**Kick-off: hand-operated trailer tongue jack**

Owners of caravans, boat trailers and utility trailers with A-frame couplers need a jack that lifts the tongue on and off the tow ball and levels the parked trailer. One person works it by hand. We will build 100,000 a year.

**Must do**
- Lift 8.9 kN (2,000 lb), and stand under 13.3 kN (3,000 lb) for months without creeping down and without a separate lock to set.
- Give at least 320 mm of travel, and reach at least 550 mm below the coupler's top face.
- Need no more than 150 N at the handle at full lifting load.
- Lie flat on ground that slopes up to 15° to either side of the trailer.
- Measure no more than 650 mm from sole to top when stowed for towing. Nothing may unwind or flap on the road.
- Weigh no more than 6 kg.

**Must fit**
- The jack goes in from above, through a 58.2 mm hole in the coupler, and fastens to the coupler's top face.
- Three 3/8 in bolts hold it, equally spaced on an 88.9 mm circle about that hole, one of them toward the ball.
- Many owners swap the foot for a castor made for a 50.8 mm round leg, so the foot must come off with hand tools.

**Environment**
- It lives outdoors in rain, dust and road salt. Owners must be able to lubricate the working parts without taking the jack off the trailer.

**Our shop**
- We are a stamping and welding shop. Our presses can't form features in finished tube, and they bend sheet to an inside radius of no less than 0.8 thicknesses.

**Design reasoning**

**1. What the tongue asks of the jack**

The jack must lift 8.9 kN and stand under half as much again, 13.3 kN. I make the travel 356 mm, 36 mm over the brief. The handle is designed for a hand's full force, 200 N.

The plate lies on top of the coupler, so the ground's push tries to lift it off. Its three bolts take 13.3 / 3 = 4.4 kN each: 89 MPa on a 3/8 in bolt's 50 mm², where even SAE grade 1 is proofed at 228. Every piece in the load's path, from plate to foot, carries it in full.

**2. A screw with the crank on top**

- A hydraulic ram would be quick, but any leak lowers a trailer parked for months.
- A side crank lowers the top, but adds a bevel gear pair and a second shaft. The top crank already fits: 584 mm of the 650 allowed.

So a crank turns a screw held under a cap. A nut that can't turn pushes the leg out.

**3. Two tubes through a 58.2 mm hole**

The hole and the 50.8 mm leg leave 3.7 mm a side. I spend it on a 57.15 mm tube with a 2.7 mm wall, 0.48 mm of sliding play and 0.52 mm to the coupler.

Square tubes would need no key. But the largest sharp-cornered square through the hole is 58.2 / √2 = 41 mm, and the castors wouldn't fit.

The outer tube is 488 mm long: 356 of travel, 107 of overlap at full reach, and 25 for the nut's flange and the bearing stack. The plate's underside is 252 mm above the retracted sole, so the foot reaches 608 mm below the coupler's top face.

**4. Keeping the leg from turning**

A bump pressed into the outer tube would do, but our presses can't make it. Instead, a 5 × 80 mm rod is plug-welded inside the bore. The leg is rolled from strip, so its V groove comes with the section. At rated lift the thread's 18.6 N m presses the groove's flank with 18,600 / 20.2 = 920 N.

**5. Thread, hand force and holding**

The thread is Tr22 × 3, with a 20.5 mm pitch diameter. Its lead angle is 2.7°, against a friction angle of 8.8° when greased (friction 0.15), so the load can't drive it back.

At 8.9 kN it needs 8,900 × 10.25 × tan 11.5° = 18.6 N m. On a 185 mm crank that is about 101 N.

- A plain washer in place of the ball bearing adds 8,900 × 0.15 × 10.75 = 14.4 N m, or 78 N. That breaks the 150 N limit, so I buy a 51102 bearing.
- Tr22 × 5 would cut 119 turns to 71. But its 16.5 mm core leaves a 25 mm² ring on the thrust washer's 15.5 mm bore, which would see 530 MPa standing. The 3 mm pitch keeps an 18.5 mm core and 80 mm²: 166 MPa.

Taken as pinned over its 392 mm, the screw buckles at π² × 210,000 × 5,750 / 392² = 78 kN.

**6. Getting the load into the cap**

The bearing is only 28 mm across. A hardened washer, 40 × 6 mm, spreads its push close to the tube's wall. The same washer lies under the bearing, on the screw's shoulder. The cap is 6 mm S355. Its rim falls away at 13° and sits on a matching face on the tube, which centres it. An O-ring seals the journal.

**7. A crank that folds and stays folded**

The arm is a pressed channel whose two cheeks straddle the journal on an M8 bolt. It swings through 203°, from the working stop to the stowed one, where the grip hangs beside the tube. The locknut draws the cheeks on to the journal, and friction holds the arm. Winding the nut tight against the lower thrust washer takes up the end play and locks the screw for towing.

**8. A foot that comes off**

The foot is a shoe on one M10 bolt. The leg's end stands 6.5 mm off its floor, so it tilts 17° each way, or about 15.6° once the load takes up the play in the bolt's holes. The bolt carries the load: 13,300 / (2 × 2 × 10) = 333 MPa of bearing pressure in the leg's holes, against about 530 allowed (1.5 × yield). At its thread's core the bolt sees 13,300 / (2 × 52) = 128 MPa of shear, against 370 at yield (640 / √3).

**Making it at 100,000 a year**

- **Outer tube, key:** S355 tube, sawn, faced and drilled; S235 wire, cut and chamfered.
- **Cap, mounting plate:** S355, stamped. The cap's bore and gland are then bored in one set-up.
- **Leg, crank arm, foot:** S355MC strip, the cold-forming grade, because inside radii are 0.8 to 1 thickness. The leg is roll-formed and seam-welded; the others are pressed, and their bolt holes pierced last.
- **Lift nut:** sintered steel, then grooved, bored and tapped.
- **Lead screw:** C45, with an upset stop head, rolled thread and turned journal. The 20 mm rod is just under the pitch diameter, as rolling needs.
- **Thrust washers:** C45, stamped and hardened; one part for both places.
- **Grip, spindle:** ASA, moulded with cores from both ends; a cold-headed C10C pin.
- **Bought:** bearing, O-ring, top washer, bolts and locknuts, and the loose washer for the coupler's front bolt.

Housing, crank and foot are painted gloss black; leg and screw are black zinc plated.

**Assembly**

1. Weld key, plate and cap to the outer tube; coat it, leaving the bore bare.
2. Pass the nut over the journal and on to the thread. Slide the leg over it and stake the leg into the nut's ring groove.
3. Grease the thread; stack washer, bearing and washer on the journal.
4. Grease bore and leg, lower the housing over them with the key in the groove, and push in the O-ring.
5. Rivet the spindle, through the grip, to the arm.
6. Add the top washer and crank; draw the crank's locknut snug.
7. Bolt on the foot, its locknut run only up to the ear.

**Check against the brief**

- **Lift 8.9 kN:** to be tested. Screw, leg and bolts hold by calculation; the cap, its weld, the plate and the foot's floor need a proof test.
- **Stand under 13.3 kN:** to be tested. I estimate 230 to 370 MPa at the bore of a 5 mm cap (yield 355) and about 250 MPa in its weld, where an S235 tube would yield at 235. Both could give way and drop the tongue, so the cap is 6 mm thick, which brings the worst case to 370 × (5/6)² = 257 MPa, and the outer tube is S355.
- **No creep, no lock:** met; the thread locks itself down to a friction of about 0.045.
- **Travel and reach:** met, 356 and 608 mm against 320 and 550.
- **150 N at the handle:** met by calculation, about 108 N when greased, with the key's and bearing's friction. When poorly greased (friction 0.21), a 153 mm arm would miss it with an estimated 175 N, so the arm is 185 mm long: 175 × 153 / 185 = 145 N. That leaves only 5 N, so trials must confirm it.
- **15° side slope:** met only at nominal sizes: about 15.6° under load, with the 0.5 mm of play in the bolt's holes taken up. At 15° the leg's end clears the floor by just 29.0 − (25.4 sin 15° + 23 cos 15°) = 0.2 mm. Tolerances on holes, strip and leg can use that up, so the leg's end must be cut shorter before release. The foot doesn't tilt along the trailer.
- **Stowed height:** met, 584 mm of 650.
- **Secure on the road:** to be tested by vibration. The foot is still free to swing 17° each way on its bolt, so it first needs a spring to hold it level; the 0.35 mm between leg and ear leaves no room for a friction washer.
- **Mass:** met, about 5.5 kg of the 6 allowed (outer tube 1.8, leg 1.2, screw 1.1, the rest 1.4).
- **Coupler and bolts:** met, but for one washer. The jack goes in with its foot off, and the front bolt needs a washer, as its 14.3 mm head barely spans the 14 mm slot. One is to come in the box, 20.6 mm across to clear the plate's weld; it isn't in the model yet.
- **Castors, removable foot:** met for the foot, which one bolt frees. Castors are to be tested: the leg is 50.8 mm across, but their pin must also suit its 10.5 mm holes.
- **Lubrication:** met for the thread: with the leg out, a spout reaches it through a 6 mm hole near the tube's top. Met for the bearing too, but only with the crank off: its balls lie 525.5 − 500 = 25.5 mm above that hole, so with the trailer hitched and the leg wound in, screw and leg are let down that far by hand to bring them level.
- **Rain and salt:** to be tested, and dust with them; the oil hole has no cover and must get a plug.
- **Shop limits:** met; the tightest press bend is 2.8 mm inside on 3.5 mm strip. The leg's dimples are staked against the nut at assembly, not formed in a press.

Trade-offs I accept:

- The jack hangs 252 mm below the coupler's top face in tow, which is low. The plate could sit up to 58 mm lower on the tube and still meet the reach.
- Full travel takes 119 turns.
- The sole's flat is about 4,070 mm², so 13.3 kN presses at 3.3 MPa; soft ground needs a board.
- The key bears on a narrow line of the groove, so wear there needs a life test.
One fault I don't accept: overtightening the foot's locknut can pull the ears against the leg and stop the swivel. It stays open until the bolt has a shoulder for the nut to stop on.

design.py (build123d, millimetres) builds the pieces and their assembly, and ends with product, the parts list, where each made piece names the folder of its shop programs.

FILE: design.py
from math import cos, radians, sin, sqrt, tan

from build123d import *


# Ratings
LIFT_N, TRAVEL = 8900, 356  # 2,000 lb over 14 in; standing, it bears half as much again
HAND_N = 200

# Strip for the tightly bent pieces: leg, crank arm and foot
STRIP = "structural steel S355"  # ordered as the cold-forming grade S355MC to EN 10149-2, never as S355JR or J2

# Housing: outer tube, crowned cap and mounting plate
TUBE_D = 57.15  # 2 1/4 in, for the 2.29 in hole of an A-frame coupler
TUBE_Z, TUBE_L = 47, 488
TUBE_WALL, WELD_PREP = 2.7, 1.2  # the top is faced to the cap's slope; the weld fills its chamfer and the corner under the cap's rim
KEY_D, KEY_L, KEY_HIGH, KEY_EDGE = 5, 80, 10, 1
PLUG_SPAN, OIL_DROP, BACK_HOLE = 50, 35, 6  # two plug holes, and an oil hole where a spout reaches the thread once the leg is out
CAP_D, CAP_T, CAP_EDGE = 59.5, 6, 0.8
CAP_FLAT, CAP_SLOPE, CAP_BLEND = 43, 13, 12  # the crown's flat top, its slope in degrees, and the radius between them
CAP_HOLE, GLAND_D, GLAND_DEPTH, GLAND_EDGE = 15.3, 18.3, 2.6, 0.3  # the journal's bore, and the seal's gland at its top
SEAL_BORE, SEAL_CORD = 15, 2  # O-ring, squeezed a sixth between journal and gland, so end play can't open it
PLATE_Z, PLATE_T, PLATE_PLAY = 252, 5, 0.35
PLATE_NOSE, PLATE_NOSE_W, PLATE_BACK, PLATE_W, PLATE_R = 71, 22, 41, 129, 4
WELD_LEG, WELD_CROWN = 4.5, 6  # the fillet weld on top of the plate, and the radius of its face
BOLT_CIRCLE, MOUNT_HOLE = 88.9, 12  # A-frame coupler: three 3/8 in bolts on a 3 1/2 in circle
SLOT_X, SLOT_L, SLOT_W = -49, 22, 14  # the third bolt's slot

# Leg
LEG_D = 50.8  # 2 in, for standard feet and castors
LEG_Z = 10  # its end clears the foot's floor, so that the foot can swivel
LEG_WALL = 2
GROOVE_DEPTH, GROOVE_W, GROOVE_ANGLE, GROOVE_R = 5.2, 3.2, 60, 2  # V groove for the key
DIMPLE_R, DIMPLES = 4.5, 4  # staked into the lift nut's ring groove

# Lead screw, lift nut and bearing stack
THREAD_D, PITCH = 22, 3  # Tr22 x 3, right hand, rolled on the screw and tapped in the nut; its core stands round the journal as a solid shoulder
ROD_D, RUN_OUT = 20, 5  # drawn rod, the thread's rolling blank; it stays plain above the stop head
STOP_D, STOP_H = 28, 5  # head upset on the screw's lower end, which stops the nut wound out
JOURNAL_D, JOURNAL_OVER, JOURNAL_HOLE, CHAMFER = 14.97, 10, 8.2, 1  # a slip fit, so the bearing lifts off by hand
NUT_L, SPIGOT_L, HUB_D, NUT_PLAY, NUT_EDGE = 36, 15, 32, 0.25, 1
RECESS_D, RECESS_L = 23, 6  # the nut's lower end goes over the thread's run-out
FLANGE_T, FLANGE_INSET = 5, 0.15  # bears on the leg's end and has its groove, so it passes the key when the crank is off
STAKE_W, STAKE_DEPTH = 7, 2  # the nut's ring groove
THRUST_D, THRUST_BORE, THRUST_T = 40, 15.5, 6  # one washer on each side of the bearing; the upper one stiffens the cap
BEARING_BORE, BEARING_CLEAR, BEARING_D, BEARING_H, BEARING_R = 15, 16, 28, 9, 0.3  # thrust ball bearing 51102
BALL_D, BALLS = 4.762, 12  # 3/16 in balls
WASHER_BORE, WASHER_D, WASHER_T = 15, 28, 2.5  # ISO 7089 M14
END_PLAY = 0.8  # between the top washer and the crank's cheeks

# Crank arm; points are (x, z) from its pivot
CRANK_R, CRANK_T, CRANK_GAP, CRANK_BEND = 185, 3.5, 15.2, 2.8
CHEEK_R = 19.5
CRIMP_FROM, CRIMP_DEPTH = 9, 1  # the crimp at each cheek's top is coined on the outside only
PIVOT_HOLE, EYE_D, EYE_AT = 8.4, 8.5, (5.5, -12)
BACK_START, BACK_KINK, KINK_R = (17, 14.5), (54.5, -5), 25  # the channel's back falls from the cheeks, then rises
SEAT_X, SEAT_Z, TIP_X = 169, 5, 196  # the flat under the grip
BELLY, BELLY_R, TAPER_END, TIP_DEPTH, TIP_R = (60, -23.7), 60, 179, 7, 4  # the lower edge
BROW, NOTCH_R = 110, 3  # from this angle each cheek falls away to a round relief at the end of the bend
CRANK_LIFT, FOLD = 4, 199  # degrees above the working stop, and on to the stowed stop

# Grip and spindle
GRIP_L, GRIP_D, GRIP_END_D, GRIP_WAIST, GRIP_EDGE = 92, 29.5, 26.5, 48, 1.5
GRIP_BORE, GRIP_DRAFT, GRIP_PLAY = 21.5, 0.6, 0.3
GRIP_HUB_L, GRIP_HUB_WALL, GRIP_RIBS, GRIP_RIB_T = 56, 2.2, 4, 2.2  # ribs tie the hub to the barrel, and rain runs out between them
SPINDLE_D, SPINDLE_HEAD_D, SPINDLE_HEAD_H = 10, 15, 3
TAIL_D, TAIL_HOLE, RIVET_D, RIVET_H = 7, 7.4, 10, 2.5

# Foot: it carries the leg on its bolt, and swivels there to lie flat on a slope
FOOT_L, FOOT_W, FOOT_T, FOOT_BEND, FOOT_CORNER = 110, 58.5, 3.5, 3.5, 14
LIP_H, EAR_R, EAR_FOOT = 10, 11, 42
FOOT_BOLT_Z, FOOT_HOLE = 33, 10.5
DRAIN_D, DRAIN_Y = 10, 39  # one at each end
TILT = 17  # degrees each way, until the floor meets the leg's end

# Part-threaded DIN 931 bolts (thread, pitch, length, threaded length, across flats, head) and ISO 7040 locknuts (thread, across flats, hexagon, height)
CRANK_BOLT, CRANK_NUT = (8, 1.25, 35, 22, 13, 5.3), (8, 13, 6.8, 9.2)  # drawn snug, so that the cheeks pinch the journal
FOOT_BOLT, FOOT_NUT = (10, 1.5, 80, 26, 16, 6.4), (10, 16, 8.4, 11.4)  # run up to the ear only, so that the foot stays free
BOLT_TIP = 0.6

# Heights with the leg wound in, and the lengths that follow from them
CAP_Z = TUBE_Z + TUBE_L + round(((TUBE_D - CAP_FLAT) / 2 - TUBE_WALL) * tan(radians(CAP_SLOPE)), 1)
BEARING_Z = CAP_Z - THRUST_T - BEARING_H
SHOULDER_Z = BEARING_Z - THRUST_T
PIVOT_Z = CAP_Z + CAP_T + WASHER_T + END_PLAY + CHEEK_R
LEG_L = SHOULDER_Z - FLANGE_T - LEG_Z
STOP_DROP = NUT_L + TRAVEL  # this and the next two are measured from the screw's shoulder
THREAD_L = STOP_DROP - RUN_OUT
JOURNAL_L = PIVOT_Z - SHOULDER_Z + JOURNAL_OVER
BACK_HOLES = [KEY_HIGH + (KEY_L - PLUG_SPAN) / 2, KEY_HIGH + (KEY_L + PLUG_SPAN) / 2, TUBE_L - OIL_DROP]
BALL_TRACK = (BEARING_BORE + BEARING_D) / 4
SPIGOT_D = LEG_D - 2 * (LEG_WALL + NUT_PLAY)
CRANK_W = CRANK_GAP + 2 * CRANK_T
SPINDLE_L = GRIP_HUB_L + 2 * GRIP_PLAY
PLATE_CORNERS = [(-PLATE_NOSE, -PLATE_NOSE_W / 2), (PLATE_BACK, -PLATE_W / 2), (PLATE_BACK, PLATE_W / 2), (-PLATE_NOSE, PLATE_NOSE_W / 2)]
MOUNT_HOLES = [(BOLT_CIRCLE / 2 * cos(radians(a)), BOLT_CIRCLE / 2 * sin(radians(a))) for a in (60, -60)]
UP = (Align.CENTER, Align.CENTER, Align.MIN)
DOWN = (Align.CENTER, Align.CENTER, Align.MAX)


def corners(sketch, *points):
    """The vertices of a sketch that lie nearest to the points."""
    return [sketch.vertices().sort_by_distance(point)[0] for point in points]


def ring(outside, bore, thickness):
    with BuildPart() as part:
        Cylinder(outside / 2, thickness, align=UP)
        Hole(bore / 2)
    return part.part


def make_outer_tube():
    outside, land = TUBE_D / 2, TUBE_WALL - WELD_PREP
    root = TUBE_L - land * tan(radians(CAP_SLOPE))
    with BuildPart() as tube:
        with BuildSketch(Plane.XZ):
            Polygon((outside - TUBE_WALL, 0), (outside, 0), (outside, root - WELD_PREP), (outside - WELD_PREP, root), (outside - TUBE_WALL, TUBE_L), align=None)
        revolve(axis=Axis.Z)
        with Locations(*((0, outside, z) for z in BACK_HOLES)):
            Cylinder(BACK_HOLE / 2, 4 * TUBE_WALL, rotation=(90, 0, 0), mode=Mode.SUBTRACT)
    return tube.part


def make_key():
    with BuildPart() as key:
        Cylinder(KEY_D / 2, KEY_L, align=UP)
        chamfer(key.edges().filter_by(GeomType.CIRCLE), KEY_EDGE)
    return key.part


def cap_form(rise, diameter):
    """All that lies under the cap's crown, raised square to its face by rise."""
    knee = (CAP_FLAT / 2 + rise * tan(radians(CAP_SLOPE / 2)), rise)
    rim = (diameter / 2, rise - (diameter / 2 - knee[0]) * tan(radians(CAP_SLOPE)))
    with BuildPart() as form:
        with BuildSketch(Plane.XZ) as half:
            Polygon((0, rise), (0, -CAP_FLAT), (rim[0], -CAP_FLAT), rim, knee, align=None)
            fillet(corners(half, knee), CAP_BLEND + rise)
        revolve(axis=Axis.Z)
    return form.part


def make_cap():
    with BuildPart() as cap:
        add(cap_form(CAP_T, CAP_D))
        add(cap_form(0, CAP_D), mode=Mode.SUBTRACT)
        fillet(cap.edges().filter_by(GeomType.CIRCLE).group_by(SortBy.RADIUS)[-1].sort_by(Axis.Z)[-1], CAP_EDGE)
        with Locations((0, 0, CAP_T)):
            CounterBoreHole(CAP_HOLE / 2, GLAND_D / 2, GLAND_DEPTH)
        mouths = cap.edges().filter_by(GeomType.CIRCLE).filter_by(lambda edge: edge.radius < GLAND_D).sort_by(Axis.Z)
        chamfer([mouths[0], mouths[-1]], GLAND_EDGE)
    return cap.part


def make_journal_seal():
    with BuildPart() as seal:
        Torus((SEAL_BORE + SEAL_CORD) / 2, SEAL_CORD / 2)
    return seal.part


def make_mounting_plate():
    with BuildPart() as plate:
        with BuildSketch() as outline:
            Polygon(*PLATE_CORNERS, align=None)
            fillet(outline.vertices(), PLATE_R)
            with Locations(*MOUNT_HOLES):
                Circle(MOUNT_HOLE / 2, mode=Mode.SUBTRACT)
            with Locations((SLOT_X, 0)):
                SlotOverall(SLOT_L, SLOT_W, mode=Mode.SUBTRACT)
        extrude(amount=PLATE_T)
        Hole((TUBE_D + PLATE_PLAY) / 2)
    return plate.part


def make_plate_weld():
    root = TUBE_D / 2
    with BuildPart() as bead:
        with BuildSketch(Plane.XZ):
            with BuildLine():
                toes = Polyline((root, WELD_LEG), (root, 0), (root + WELD_LEG, 0))
                RadiusArc(toes @ 0, toes @ 1, WELD_CROWN)
            make_face()
        revolve(axis=Axis.Z)
    return bead.part


def leg_outline(inset=0):
    """The leg's section with its groove toward +y, inset from the outer skin."""
    floor, flare = LEG_D / 2 - GROOVE_DEPTH, GROOVE_DEPTH / tan(radians(GROOVE_ANGLE))
    bottom = [(-GROOVE_W / 2, floor), (GROOVE_W / 2, floor)]
    mouth = [(GROOVE_W / 2 + flare, LEG_D / 2), (-GROOVE_W / 2 - flare, LEG_D / 2)]
    with BuildSketch() as outline:
        Circle(LEG_D / 2)
        Polygon(*bottom, *mouth, align=None, mode=Mode.SUBTRACT)
        fillet(corners(outline, *mouth), GROOVE_R + LEG_WALL)
        fillet(corners(outline, *bottom), GROOVE_R)
        if inset:
            offset(amount=-inset)
    return outline.sketch


def leg_tube():
    with BuildPart() as tube:
        with BuildSketch():
            add(leg_outline())
            add(leg_outline(LEG_WALL), mode=Mode.SUBTRACT)
        extrude(amount=LEG_L)
        with Locations((0, 0, FOOT_BOLT_Z - LEG_Z)):
            Cylinder(FOOT_HOLE / 2, 2 * LEG_D, rotation=(0, 90, 0), mode=Mode.SUBTRACT)
    return tube.part


def make_leg():
    centre = SPIGOT_D / 2 + sqrt(DIMPLE_R**2 - (STAKE_W / 2) ** 2)  # each dimple bears on both edges of the nut's ring groove
    dimples = [Pos(0, 0, LEG_L - SPIGOT_L / 2) * place for place in PolarLocations(centre, DIMPLES, start_angle=45)]
    with BuildPart() as bumps:
        with Locations(dimples):
            Sphere(DIMPLE_R)
        Cylinder((LEG_D - LEG_WALL) / 2, LEG_L, align=UP, mode=Mode.INTERSECT)
    with BuildPart() as leg:
        add([leg_tube(), bumps.part])
        with Locations(dimples):
            Sphere(DIMPLE_R - LEG_WALL, mode=Mode.SUBTRACT)
    return leg.part


def make_lead_screw():
    with BuildPart() as screw:
        Cylinder(JOURNAL_D / 2, JOURNAL_L, align=UP)
        chamfer(screw.edges().sort_by(Axis.Z)[-1], CHAMFER)
        Cylinder(THREAD_D / 2, THREAD_L, align=DOWN)
        Cylinder(ROD_D / 2, STOP_DROP, align=DOWN)
        with Locations((0, 0, -STOP_DROP)):
            Cylinder(STOP_D / 2, STOP_H, align=DOWN)
        with Locations((0, 0, PIVOT_Z - SHOULDER_Z)):
            Cylinder(JOURNAL_HOLE / 2, THREAD_D, rotation=(90, 0, 0), mode=Mode.SUBTRACT)
    return screw.part


def nut_blank(bore):
    """The lift nut before its ring groove: flange and spigot, both notched for the leg's groove, and hub."""
    with BuildPart() as nut:
        with BuildSketch():
            add(leg_outline(FLANGE_INSET))
        extrude(amount=-FLANGE_T)
        with BuildSketch():
            add(leg_outline(LEG_WALL + NUT_PLAY))
        extrude(amount=-FLANGE_T - SPIGOT_L)
        Cylinder(HUB_D / 2, NUT_L, align=DOWN)
        fillet(nut.edges().filter_by(lambda edge: edge.is_closed).sort_by(Axis.Z)[1], NUT_EDGE)
        Hole(bore / 2)
    return nut.part


def make_lift_nut():
    with BuildPart() as nut:
        add(nut_blank(THREAD_D))
        CounterSinkHole(THREAD_D / 2, RECESS_D / 2, counter_sink_angle=90)
        with Locations((0, 0, -FLANGE_T - (SPIGOT_L + STAKE_W) / 2)):
            add(ring(LEG_D, SPIGOT_D - 2 * STAKE_DEPTH, STAKE_W), mode=Mode.SUBTRACT)
        with Locations((0, 0, -NUT_L)):
            Cylinder(RECESS_D / 2, RECESS_L, align=UP, mode=Mode.SUBTRACT)
    return nut.part


def make_thrust_washer():
    return ring(THRUST_D, THRUST_BORE, THRUST_T)


def make_washer():
    return ring(WASHER_D, WASHER_BORE, WASHER_T)


def bearing_race(bore, outside):
    with BuildPart() as race:
        add(ring(outside, bore, (BEARING_H - 0.55 * BALL_D) / 2))
        fillet(race.edges().filter_by(GeomType.CIRCLE).group_by(Axis.Z)[0], BEARING_R)
        with Locations((0, 0, BEARING_H / 2 + 0.02 * BALL_D - 0.02)):
            Torus(BALL_TRACK, 0.52 * BALL_D, mode=Mode.SUBTRACT)
    return race.part


def make_bearing_housing_race():
    return bearing_race(BEARING_CLEAR, BEARING_D)


def make_bearing_balls():
    with BuildPart() as balls:
        Cylinder(BALL_TRACK + 0.58 * BALL_D, 0.35 * BALL_D)
        Hole(BALL_TRACK - 0.58 * BALL_D)
        with PolarLocations(BALL_TRACK, BALLS):
            Sphere(BALL_D / 2)
    return Pos(0, 0, BEARING_H / 2) * balls.part


def make_bearing_shaft_race():
    return Location((0, 0, BEARING_H), (180, 0, 0)) * bearing_race(BEARING_BORE, BEARING_D - 0.2)


def crank_form(inset, lead):
    """A bar with the crank's kinked back and round shoulders, inset from the outer skin; lead is its run over the cheeks."""
    back = [(TIP_X + CHEEK_R, SEAT_Z), (SEAT_X, SEAT_Z), BACK_KINK, *lead]
    with BuildPart() as form:
        with BuildSketch(Plane.XZ) as side:
            Polygon(*back, (lead[-1][0], -3 * CHEEK_R), (back[0][0], -3 * CHEEK_R), align=None)
            fillet(corners(side, *back[1:3]), KINK_R)
            if inset:
                offset(amount=-inset)
        extrude(amount=CRANK_W / 2 - inset, both=True)
        shoulders = form.edges().filter_by(lambda e: abs(e.center().Y) > 1 and min(v.Z for v in e.vertices()) > -CHEEK_R)
        fillet(shoulders, CRANK_BEND + CRANK_T - inset)
    return form.part


def crank_crimps():
    """The step that is coined into the top of each cheek, parallel to the ramp of the back."""
    ramp = Vector(BACK_START) - Vector(BACK_KINK)
    face, floor, past = CRANK_W / 2, CRANK_W / 2 - CRIMP_DEPTH, CHEEK_R + CRIMP_DEPTH
    with BuildPart() as crimps:
        with BuildSketch(Plane((0, 0, 0), x_dir=(0, -1, 0), z_dir=(ramp.X, 0, ramp.Y))):
            Polygon((face, CRIMP_FROM), (face, past), (floor, past), (floor, CRIMP_FROM + CRIMP_DEPTH), align=None)
            mirror(about=Plane.YZ)
        extrude(amount=past)
    return crimps.part


def make_crank_arm():
    ramp = Vector(BACK_START) - Vector(BACK_KINK)
    square = Vector(ramp.Y, -ramp.X).normalized()
    notch = Vector(BACK_START) - square * (CRANK_BEND + CRANK_T)  # where the back ends and the cheeks stand free
    relief = notch + ramp.normalized() * NOTCH_R
    heel = Vector(0, -CHEEK_R).rotate(Axis.Z, -CRANK_LIFT)
    taper, tip = (TAPER_END, SEAT_Z - TIP_DEPTH), (TIP_X, SEAT_Z - TIP_DEPTH)
    lead = [tuple(Vector(BACK_START) + ramp)[:2]]
    with BuildPart() as arm:
        add(crank_form(0, lead))
        add(crank_form(CRANK_T, lead), mode=Mode.SUBTRACT)
        with BuildSketch(Plane.XZ) as side:
            Polygon(heel, BELLY, taper, tip, (TIP_X, 2 * CHEEK_R), notch + square * CHEEK_R, notch, align=None)
            fillet(corners(side, BELLY, taper), BELLY_R)
            fillet(corners(side, tip), TIP_R)
        extrude(amount=CRANK_W, both=True, mode=Mode.INTERSECT)
        with BuildSketch(Plane.XZ.offset(CRANK_GAP / 2), Plane.XZ.offset(-CRANK_W / 2)):
            with BuildLine():
                cheek = ThreePointArc(heel, (-CHEEK_R, 0), Vector(CHEEK_R, 0).rotate(Axis.Z, BROW))
                brow = TangentArc(cheek @ 1, relief, tangent=cheek % 1)
                Polyline(brow @ 1, notch, heel)
            make_face()
        extrude(amount=CRANK_T)
        add(crank_crimps(), mode=Mode.SUBTRACT)
        with BuildSketch(Plane.XZ):
            Circle(PIVOT_HOLE / 2)
            with Locations(EYE_AT):
                Circle(EYE_D / 2)
            with Locations(relief):
                Circle(NOTCH_R)
        extrude(amount=CRANK_W, both=True, mode=Mode.SUBTRACT)
        with Locations((CRANK_R, 0, 0)):
            Hole(TAIL_HOLE / 2)
    return arm.part


def grip_body():
    """The grip's barrel, widest at the parting line."""
    with BuildPart() as body:
        with BuildSketch(Plane.XZ) as half:
            ends = [(GRIP_END_D / 2, 0), (GRIP_END_D / 2, GRIP_L)]
            Polygon((0, 0), ends[0], (GRIP_D / 2, GRIP_WAIST), ends[1], (0, GRIP_L), align=None)
            fillet(corners(half, *ends), GRIP_EDGE)
        revolve(axis=Axis.Z)
    return body.part


def make_grip():
    draft, meet = tan(radians(GRIP_DRAFT)), GRIP_HUB_L / 2  # the cores taper from both ends, and meet halfway up the hub
    bore, mouth, rib = (SPINDLE_D + GRIP_PLAY) / 2, GRIP_BORE / 2, GRIP_RIB_T / 2
    hub, taper, throat = bore + GRIP_HUB_WALL, meet * draft, mouth - (GRIP_L - meet) * draft
    with BuildPart() as grip:
        add(grip_body())
        with BuildSketch(Plane.XZ):
            Polygon((0, GRIP_L), (0, 0), (bore + taper, 0), (bore, meet), (bore + taper, GRIP_HUB_L), (hub, GRIP_HUB_L), (hub + taper, meet), (hub, 0),
                    (mouth, 0), (throat, meet), (mouth, GRIP_L), align=None)
        revolve(axis=Axis.Z, mode=Mode.SUBTRACT)
        with BuildSketch(*(Plane.YZ.rotated((0, 0, 45 + k * 360 / GRIP_RIBS)).offset(hub - rib) for k in range(GRIP_RIBS))):
            Polygon((taper - rib, 0), (rib - taper, 0), (rib, meet), (rib - taper, GRIP_HUB_L), (taper - rib, GRIP_HUB_L), (-rib, meet), align=None)
        extrude(amount=mouth - hub + 1.5 * rib)
        fillet(grip.edges().filter_by(lambda edge: edge.geom_type not in (GeomType.LINE, GeomType.CIRCLE)), rib / 2)
    return grip.part


def make_grip_spindle():
    with BuildPart() as spindle:
        Cylinder(SPINDLE_D / 2, SPINDLE_L, align=UP)
        with Locations((0, 0, SPINDLE_L)):
            Cylinder(SPINDLE_HEAD_D / 2, SPINDLE_HEAD_H, align=UP)
        Cylinder(TAIL_D / 2, CRANK_T, align=DOWN)
        with Locations((0, 0, -CRANK_T)):
            Cylinder(RIVET_D / 2, RIVET_H, align=DOWN)
        ends = spindle.edges().filter_by(GeomType.CIRCLE).sort_by(Axis.Z)
        fillet([ends[0], ends[-1]], RIVET_H / 2)
    return spindle.part


def foot_form(inset, height):
    """The foot's pan as a solid, inset from the outer skin."""
    with BuildPart() as form:
        with BuildSketch(Plane.XY.offset(inset)):
            RectangleRounded(FOOT_W - 2 * inset, FOOT_L - 2 * inset, FOOT_CORNER - inset)
        extrude(amount=height - inset)
        fillet(form.edges().group_by(Axis.Z)[0], FOOT_BEND + FOOT_T - inset)
    return form.part


def make_foot():
    height = FOOT_BOLT_Z + 2 * EAR_R
    with BuildPart() as foot:
        add(foot_form(0, height))
        add(foot_form(FOOT_T, height), mode=Mode.SUBTRACT)
        with BuildSketch(Plane.YZ) as side:
            peak, slopes = (0, FOOT_BOLT_Z + EAR_R * sqrt(2)), [(EAR_FOOT, LIP_H), (-EAR_FOOT, LIP_H)]
            Polygon((-FOOT_L, 0), (FOOT_L, 0), (FOOT_L, LIP_H), slopes[0], peak, slopes[1], (-FOOT_L, LIP_H), align=None)
            fillet(corners(side, peak, *slopes), EAR_R)
            with Locations((0, FOOT_BOLT_Z)):
                Circle(FOOT_HOLE / 2, mode=Mode.SUBTRACT)
        extrude(amount=FOOT_W, both=True, mode=Mode.INTERSECT)
        with Locations((0, DRAIN_Y), (0, -DRAIN_Y)):
            Hole(DRAIN_D / 2)
    return foot.part

def hexagon(flats, height):
    with BuildPart() as head:
        Cylinder(flats / sqrt(3), height, align=UP)
        chamfer(head.edges().filter_by(GeomType.CIRCLE), flats / sqrt(3) - 0.48 * flats)
        with BuildSketch():
            RegularPolygon(flats / 2, 6, major_radius=False)
        extrude(amount=height, mode=Mode.INTERSECT)
    return head.part

def make_bolt(thread, pitch, length, threaded, flats, head):
    with BuildPart() as bolt:
        Cylinder(thread / 2, length, align=DOWN)
        chamfer(bolt.edges().sort_by(Axis.Z)[0], BOLT_TIP)
        add(hexagon(flats, head))
    return bolt.part


def bought_bolt(thread, pitch, length, threaded, flats, head):
    return {"bought": f"hexagon bolt DIN 931 M{thread} x {length}, class 8.8, zinc plated", "material": "bolt steel 23MnB4", "finish": "zinc steel",
            "threads": [{"male": True, "d": thread, "pitch": pitch, "from": [0, 0, threaded - length], "to": [0, 0, -length]}]}


def make_locknut(thread, flats, body, height):
    with BuildPart() as nut:
        add(hexagon(flats, body))
        Cylinder(0.47 * flats, height, align=UP)
        fillet(nut.edges().sort_by(Axis.Z)[-1], 0.07 * flats)
        Hole(thread / 2)
    return nut.part


if __name__ == "__main__":
    bearing = Location((0, 0, BEARING_Z + BEARING_H), (180, 0, 0))
    crank = Location((0, 0, PIVOT_Z), (0, -CRANK_LIFT, 0))
    seat = crank * Pos(CRANK_R, 0, SEAT_Z)
    assembly = Compound(children=[
        Pos(0, 0, TUBE_Z) * make_outer_tube(),  # Outer tube-1
        Pos(0, (TUBE_D - KEY_D) / 2 - TUBE_WALL, TUBE_Z + KEY_HIGH) * make_key(),  # Key-1
        Pos(0, 0, CAP_Z) * make_cap(),  # Cap-1
        Pos(0, 0, PLATE_Z) * make_mounting_plate(),  # Mounting plate-1
        Pos(0, 0, PLATE_Z + PLATE_T) * make_plate_weld(),  # Plate weld-1
        Pos(0, 0, LEG_Z) * make_leg(),  # Leg-1
        Pos(0, 0, SHOULDER_Z) * make_lift_nut(),  # Lift nut-1
        Pos(0, 0, SHOULDER_Z) * make_lead_screw(),  # Lead screw-1
        Pos(0, 0, SHOULDER_Z) * make_thrust_washer(),  # Thrust washer-1
        bearing * make_bearing_shaft_race(),  # Bearing shaft race-1
        bearing * make_bearing_balls(),  # Bearing balls-1
        bearing * make_bearing_housing_race(),  # Bearing housing race-1
        Pos(0, 0, CAP_Z - THRUST_T) * make_thrust_washer(),  # Thrust washer-2
        Pos(0, 0, CAP_Z + CAP_T - GLAND_DEPTH + SEAL_CORD / 2) * make_journal_seal(),  # Journal seal-1
        Pos(0, 0, CAP_Z + CAP_T) * make_washer(),  # Top washer-1
        crank * make_crank_arm(),  # Crank arm-1
        Location((0, CRANK_W / 2, PIVOT_Z), (-90, 0, 0)) * make_bolt(*CRANK_BOLT),  # Crank bolt-1
        Location((0, -CRANK_W / 2, PIVOT_Z), (90, 0, 0)) * make_locknut(*CRANK_NUT),  # Crank locknut-1
        seat * make_grip_spindle(),  # Grip spindle-1
        seat * Pos(0, 0, GRIP_PLAY) * make_grip(),  # Grip-1
        Pos(0, 0, 0) * make_foot(),  # Foot-1
        Location((FOOT_W / 2, 0, FOOT_BOLT_Z), (0, 90, 0)) * make_bolt(*FOOT_BOLT),  # Foot bolt-1
        Location((-FOOT_W / 2, 0, FOOT_BOLT_Z), (0, -90, 0)) * make_locknut(*FOOT_NUT),  # Foot locknut-1
    ])

    BLACK = "gloss black paint"
    BEARING = {"bought": "thrust ball bearing 51102, 15 x 28 x 9", "material": "bearing steel 100Cr6", "finish": "ground steel"}
    THREAD = {"d": THREAD_D, "pitch": PITCH, "from": [0, 0, 0]}
    TURNS = 360 * TRAVEL / PITCH
    product = {
        "name": "Top-wind A-frame trailer jack",
        "yearly": 100000,
        "pieces": {
            "Outer tube": {"folder": "outer_tube", "material": "structural steel S355", "finish": BLACK},
            "Key": {"folder": "key", "material": "mild steel S235", "finish": "steel"},
            "Cap": {"folder": "cap", "material": "structural steel S355", "finish": BLACK},
            "Mounting plate": {"folder": "mounting_plate", "material": "structural steel S355", "finish": BLACK},
            "Plate weld": {"bought": "MIG filler wire ISO 14341 G3Si1, laid as a fillet", "material": "mild steel S235", "finish": BLACK},
            "Leg": {"folder": "leg", "material": STRIP, "finish": "black zinc", "set": True},
            "Lift nut": {"folder": "lift_nut", "material": "sintered steel", "finish": "steel",
                         "threads": [{"male": False, **THREAD, "to": [0, 0, RECESS_L - NUT_L]}]},
            "Lead screw": {"folder": "lead_screw", "material": "steel C45", "finish": "black zinc",
                           "threads": [{"male": True, **THREAD, "to": [0, 0, -THREAD_L]}]},
            "Thrust washer": {"folder": "thrust_washer", "material": "steel C45", "finish": "blackened steel"},
            "Crank arm": {"folder": "crank_arm", "material": STRIP, "finish": BLACK},
            "Grip spindle": {"folder": "grip_spindle", "material": "cold-heading steel C10C", "finish": "zinc steel", "set": True},
            "Grip": {"folder": "grip", "material": "ASA", "finish": "#f0484c plastic"},
            "Foot": {"folder": "foot", "material": STRIP, "finish": BLACK},
            "Bearing shaft race": {**BEARING, "grams": 9},
            "Bearing balls": {**BEARING, "grams": 6},
            "Bearing housing race": {**BEARING, "grams": 9},
            "Journal seal": {"bought": f"ORING {SEAL_BORE}x{SEAL_CORD}", "material": "rubber NBR", "finish": "black rubber"},
            "Top washer": {"bought": "ISO7089 M14", "finish": "black zinc"},
            "Crank bolt": bought_bolt(*CRANK_BOLT),
            "Crank locknut": {"bought": "ISO7040 M8", "finish": "zinc steel"},
            "Foot bolt": bought_bolt(*FOOT_BOLT),
            "Foot locknut": {"bought": "ISO7040 M10", "finish": "zinc steel"},
        },
        "bodies": {
            "housing": ["Outer tube-1", "Key-1", "Cap-1", "Mounting plate-1", "Plate weld-1", "Journal seal-1", "Thrust washer-2", "Bearing housing race-1"],
            "leg": ["Leg-1", "Lift nut-1"],
            "foot": ["Foot-1", "Foot bolt-1", "Foot locknut-1"],
            # the washers and the race lie loose on the screw, and the load turns them with it
            "screw": ["Lead screw-1", "Thrust washer-1", "Bearing shaft race-1", "Top washer-1"],
            "cage": ["Bearing balls-1"],
            "crank": ["Crank arm-1", "Grip spindle-1", "Crank bolt-1", "Crank locknut-1"],
            "grip": ["Grip-1"],
        },
        "joins": [
            ["Key-1", "Outer tube-1", "weld"],  # MIG, from outside on a grooved mandrel; the plugs fill their holes flush
            ["Cap-1", "Outer tube-1", "weld"],  # MIG, all round under the rim; its bead fills the tube's chamfer and isn't drawn
            ["Mounting plate-1", "Outer tube-1", "weld"],  # MIG fillet, all round on top
            ["Plate weld-1", "Mounting plate-1", "weld"],  # the bead of that same weld
            ["Plate weld-1", "Outer tube-1", "weld"],
            ["Leg-1", "Lift nut-1", "stake"],
            ["Grip spindle-1", "Crank arm-1", "stake"],
        ],
        "joints": [
            {"name": "wind", "type": "hinge", "on": "housing", "moves": "screw", "at": [0, 0, CAP_Z], "axis": [0, 0, 1], "range": [0, TURNS],
             "holds_by": ["Lift nut-1", "Lead screw-1"]},  # a lead angle of 2.7 degrees locks itself
            {"name": "cage", "type": "hinge", "on": "housing", "moves": "cage", "at": [0, 0, BEARING_Z], "axis": [0, 0, 1]},
            {"name": "extend", "type": "slide", "on": "housing", "moves": "leg", "at": [0, 0, TUBE_Z], "axis": [0, 0, -1], "range": [0, TRAVEL]},
            {"name": "fold", "type": "hinge", "on": "screw", "moves": "crank", "at": [0, 0, PIVOT_Z], "axis": [0, -1, 0], "range": [-CRANK_LIFT, FOLD],
             "holds_by": ["Crank arm-1", "Lead screw-1"]},  # the bolt draws the cheeks on to the journal
            {"name": "tilt", "type": "hinge", "on": "leg", "moves": "foot", "at": [0, 0, FOOT_BOLT_Z], "axis": [1, 0, 0], "range": [-TILT, TILT],
             "holds_by": "load"},  # it hangs level, and the ground turns it
            {"name": "spin", "type": "hinge", "on": "crank", "moves": "grip", "at": list(seat.position), "axis": list(seat.z_axis.direction)},
        ],
        "couples": [{"follows": "extend", "drive": "wind", "ratio": PITCH / 360, "between": ["Lift nut-1", "Lead screw-1"]}],
        "stops": [
            {"joint": "extend", "at": 0, "between": ["Lift nut-1", "Thrust washer-1"]},  # wound tight, it takes up the end play and locks the crank for towing
            {"joint": "extend", "at": TRAVEL, "between": ["Lift nut-1", "Lead screw-1"]},
            {"joint": "fold", "at": -CRANK_LIFT, "between": ["Crank arm-1", "Top washer-1"]},
            {"joint": "fold", "at": FOLD, "between": ["Crank arm-1", "Top washer-1"]},
        ],
        "order": [
            {"put": ["Lead screw-1"]},
            {"put": ["Lift nut-1"], "from": [0, 0, 1], "travel": JOURNAL_L + NUT_L},
            {"put": ["Leg-1"], "from": [0, 0, -1], "travel": LEG_L},  # then the dimples are staked, and the thread is greased
            {"put": ["Thrust washer-1"], "from": [0, 0, 1], "travel": JOURNAL_L},
            {"put": ["Bearing shaft race-1", "Bearing balls-1", "Bearing housing race-1"], "from": [0, 0, 1], "travel": JOURNAL_L},  # packed with grease
            {"put": ["Thrust washer-2"], "from": [0, 0, 1], "travel": JOURNAL_L},
            {"group": "housing", "steps": [
                {"put": ["Outer tube-1"]},
                {"put": ["Key-1"], "from": [0, 0, -1], "travel": KEY_HIGH + KEY_L},
                {"put": ["Mounting plate-1"], "from": [0, 0, 1], "travel": TUBE_L},
                {"put": ["Plate weld-1"], "in_place": "poured"},  # laid molten by the torch
                {"put": ["Cap-1"], "from": [0, 0, 1], "travel": 20},
            ]},
            {"put": ["@housing"], "from": [0, 0, 1], "travel": PIVOT_Z},  # bore and leg greased, the key in the groove
            {"put": ["Journal seal-1"], "from": [0, 0, 1], "travel": JOURNAL_L},
            {"put": ["Top washer-1"], "from": [0, 0, 1], "travel": JOURNAL_L},
            {"group": "handle", "steps": [
                {"put": ["Crank arm-1"]},
                {"put": ["Grip-1"], "from": list(seat.z_axis.direction), "travel": 20},
                {"put": ["Grip spindle-1"], "from": list(seat.z_axis.direction), "travel": GRIP_L + 10},
            ]},
            {"put": ["@handle"], "from": [0, 0, 1], "travel": 2 * CHEEK_R},
            {"put": ["Crank bolt-1"], "from": [0, 1, 0], "travel": 40},
            {"put": ["Crank locknut-1"], "from": [0, -1, 0], "travel": 20},
            {"put": ["Foot-1"], "from": [0, 0, -1], "travel": 50},
            {"put": ["Foot bolt-1"], "from": [1, 0, 0], "travel": 95},
            {"put": ["Foot locknut-1"], "from": [-1, 0, 0], "travel": 25},
        ],
        "show": [
            {"move": {"wind": 720}, "seconds": 1.5, "steady": True},
            {"move": {"wind": TURNS}, "seconds": 1.6},
            {"move": {"tilt": TILT / 2}, "seconds": 0.4},
            {"move": {"wind": 0, "tilt": 0}, "seconds": 1.2},
            {"move": {"fold": FOLD}, "seconds": 0.8},
            {"move": {"fold": 0}, "seconds": 0.8},
        ],
        "tolerances": {"Outer tube": {"features": [{"at": [TUBE_D / 2, 0, TUBE_L / 2], "size": [-0.15, 0.15]}]}},  # as the tube is sold
        "stands": False,
        "mounted": ["Mounting plate-1"],
        "carries": [{"on": ["Foot-1"], "newtons": LIFT_N, "way": [0, 0, 1]}],
        "spec": {
            "work": [{"drive": "wind", "by": "arm", "out": "extend", "travel": TRAVEL, "newtons": LIFT_N}],
            "loads": [{"on": "Foot-1", "newtons": LIFT_N, "way": [0, 0, 1]}, {"on": "Grip-1", "newtons": HAND_N, "way": [0, 1, 0]}],
            "mates": [["Mounting plate-1", f"PCD {BOLT_CIRCLE}"]],
            "use": "vehicle, outdoor",
        },
    }
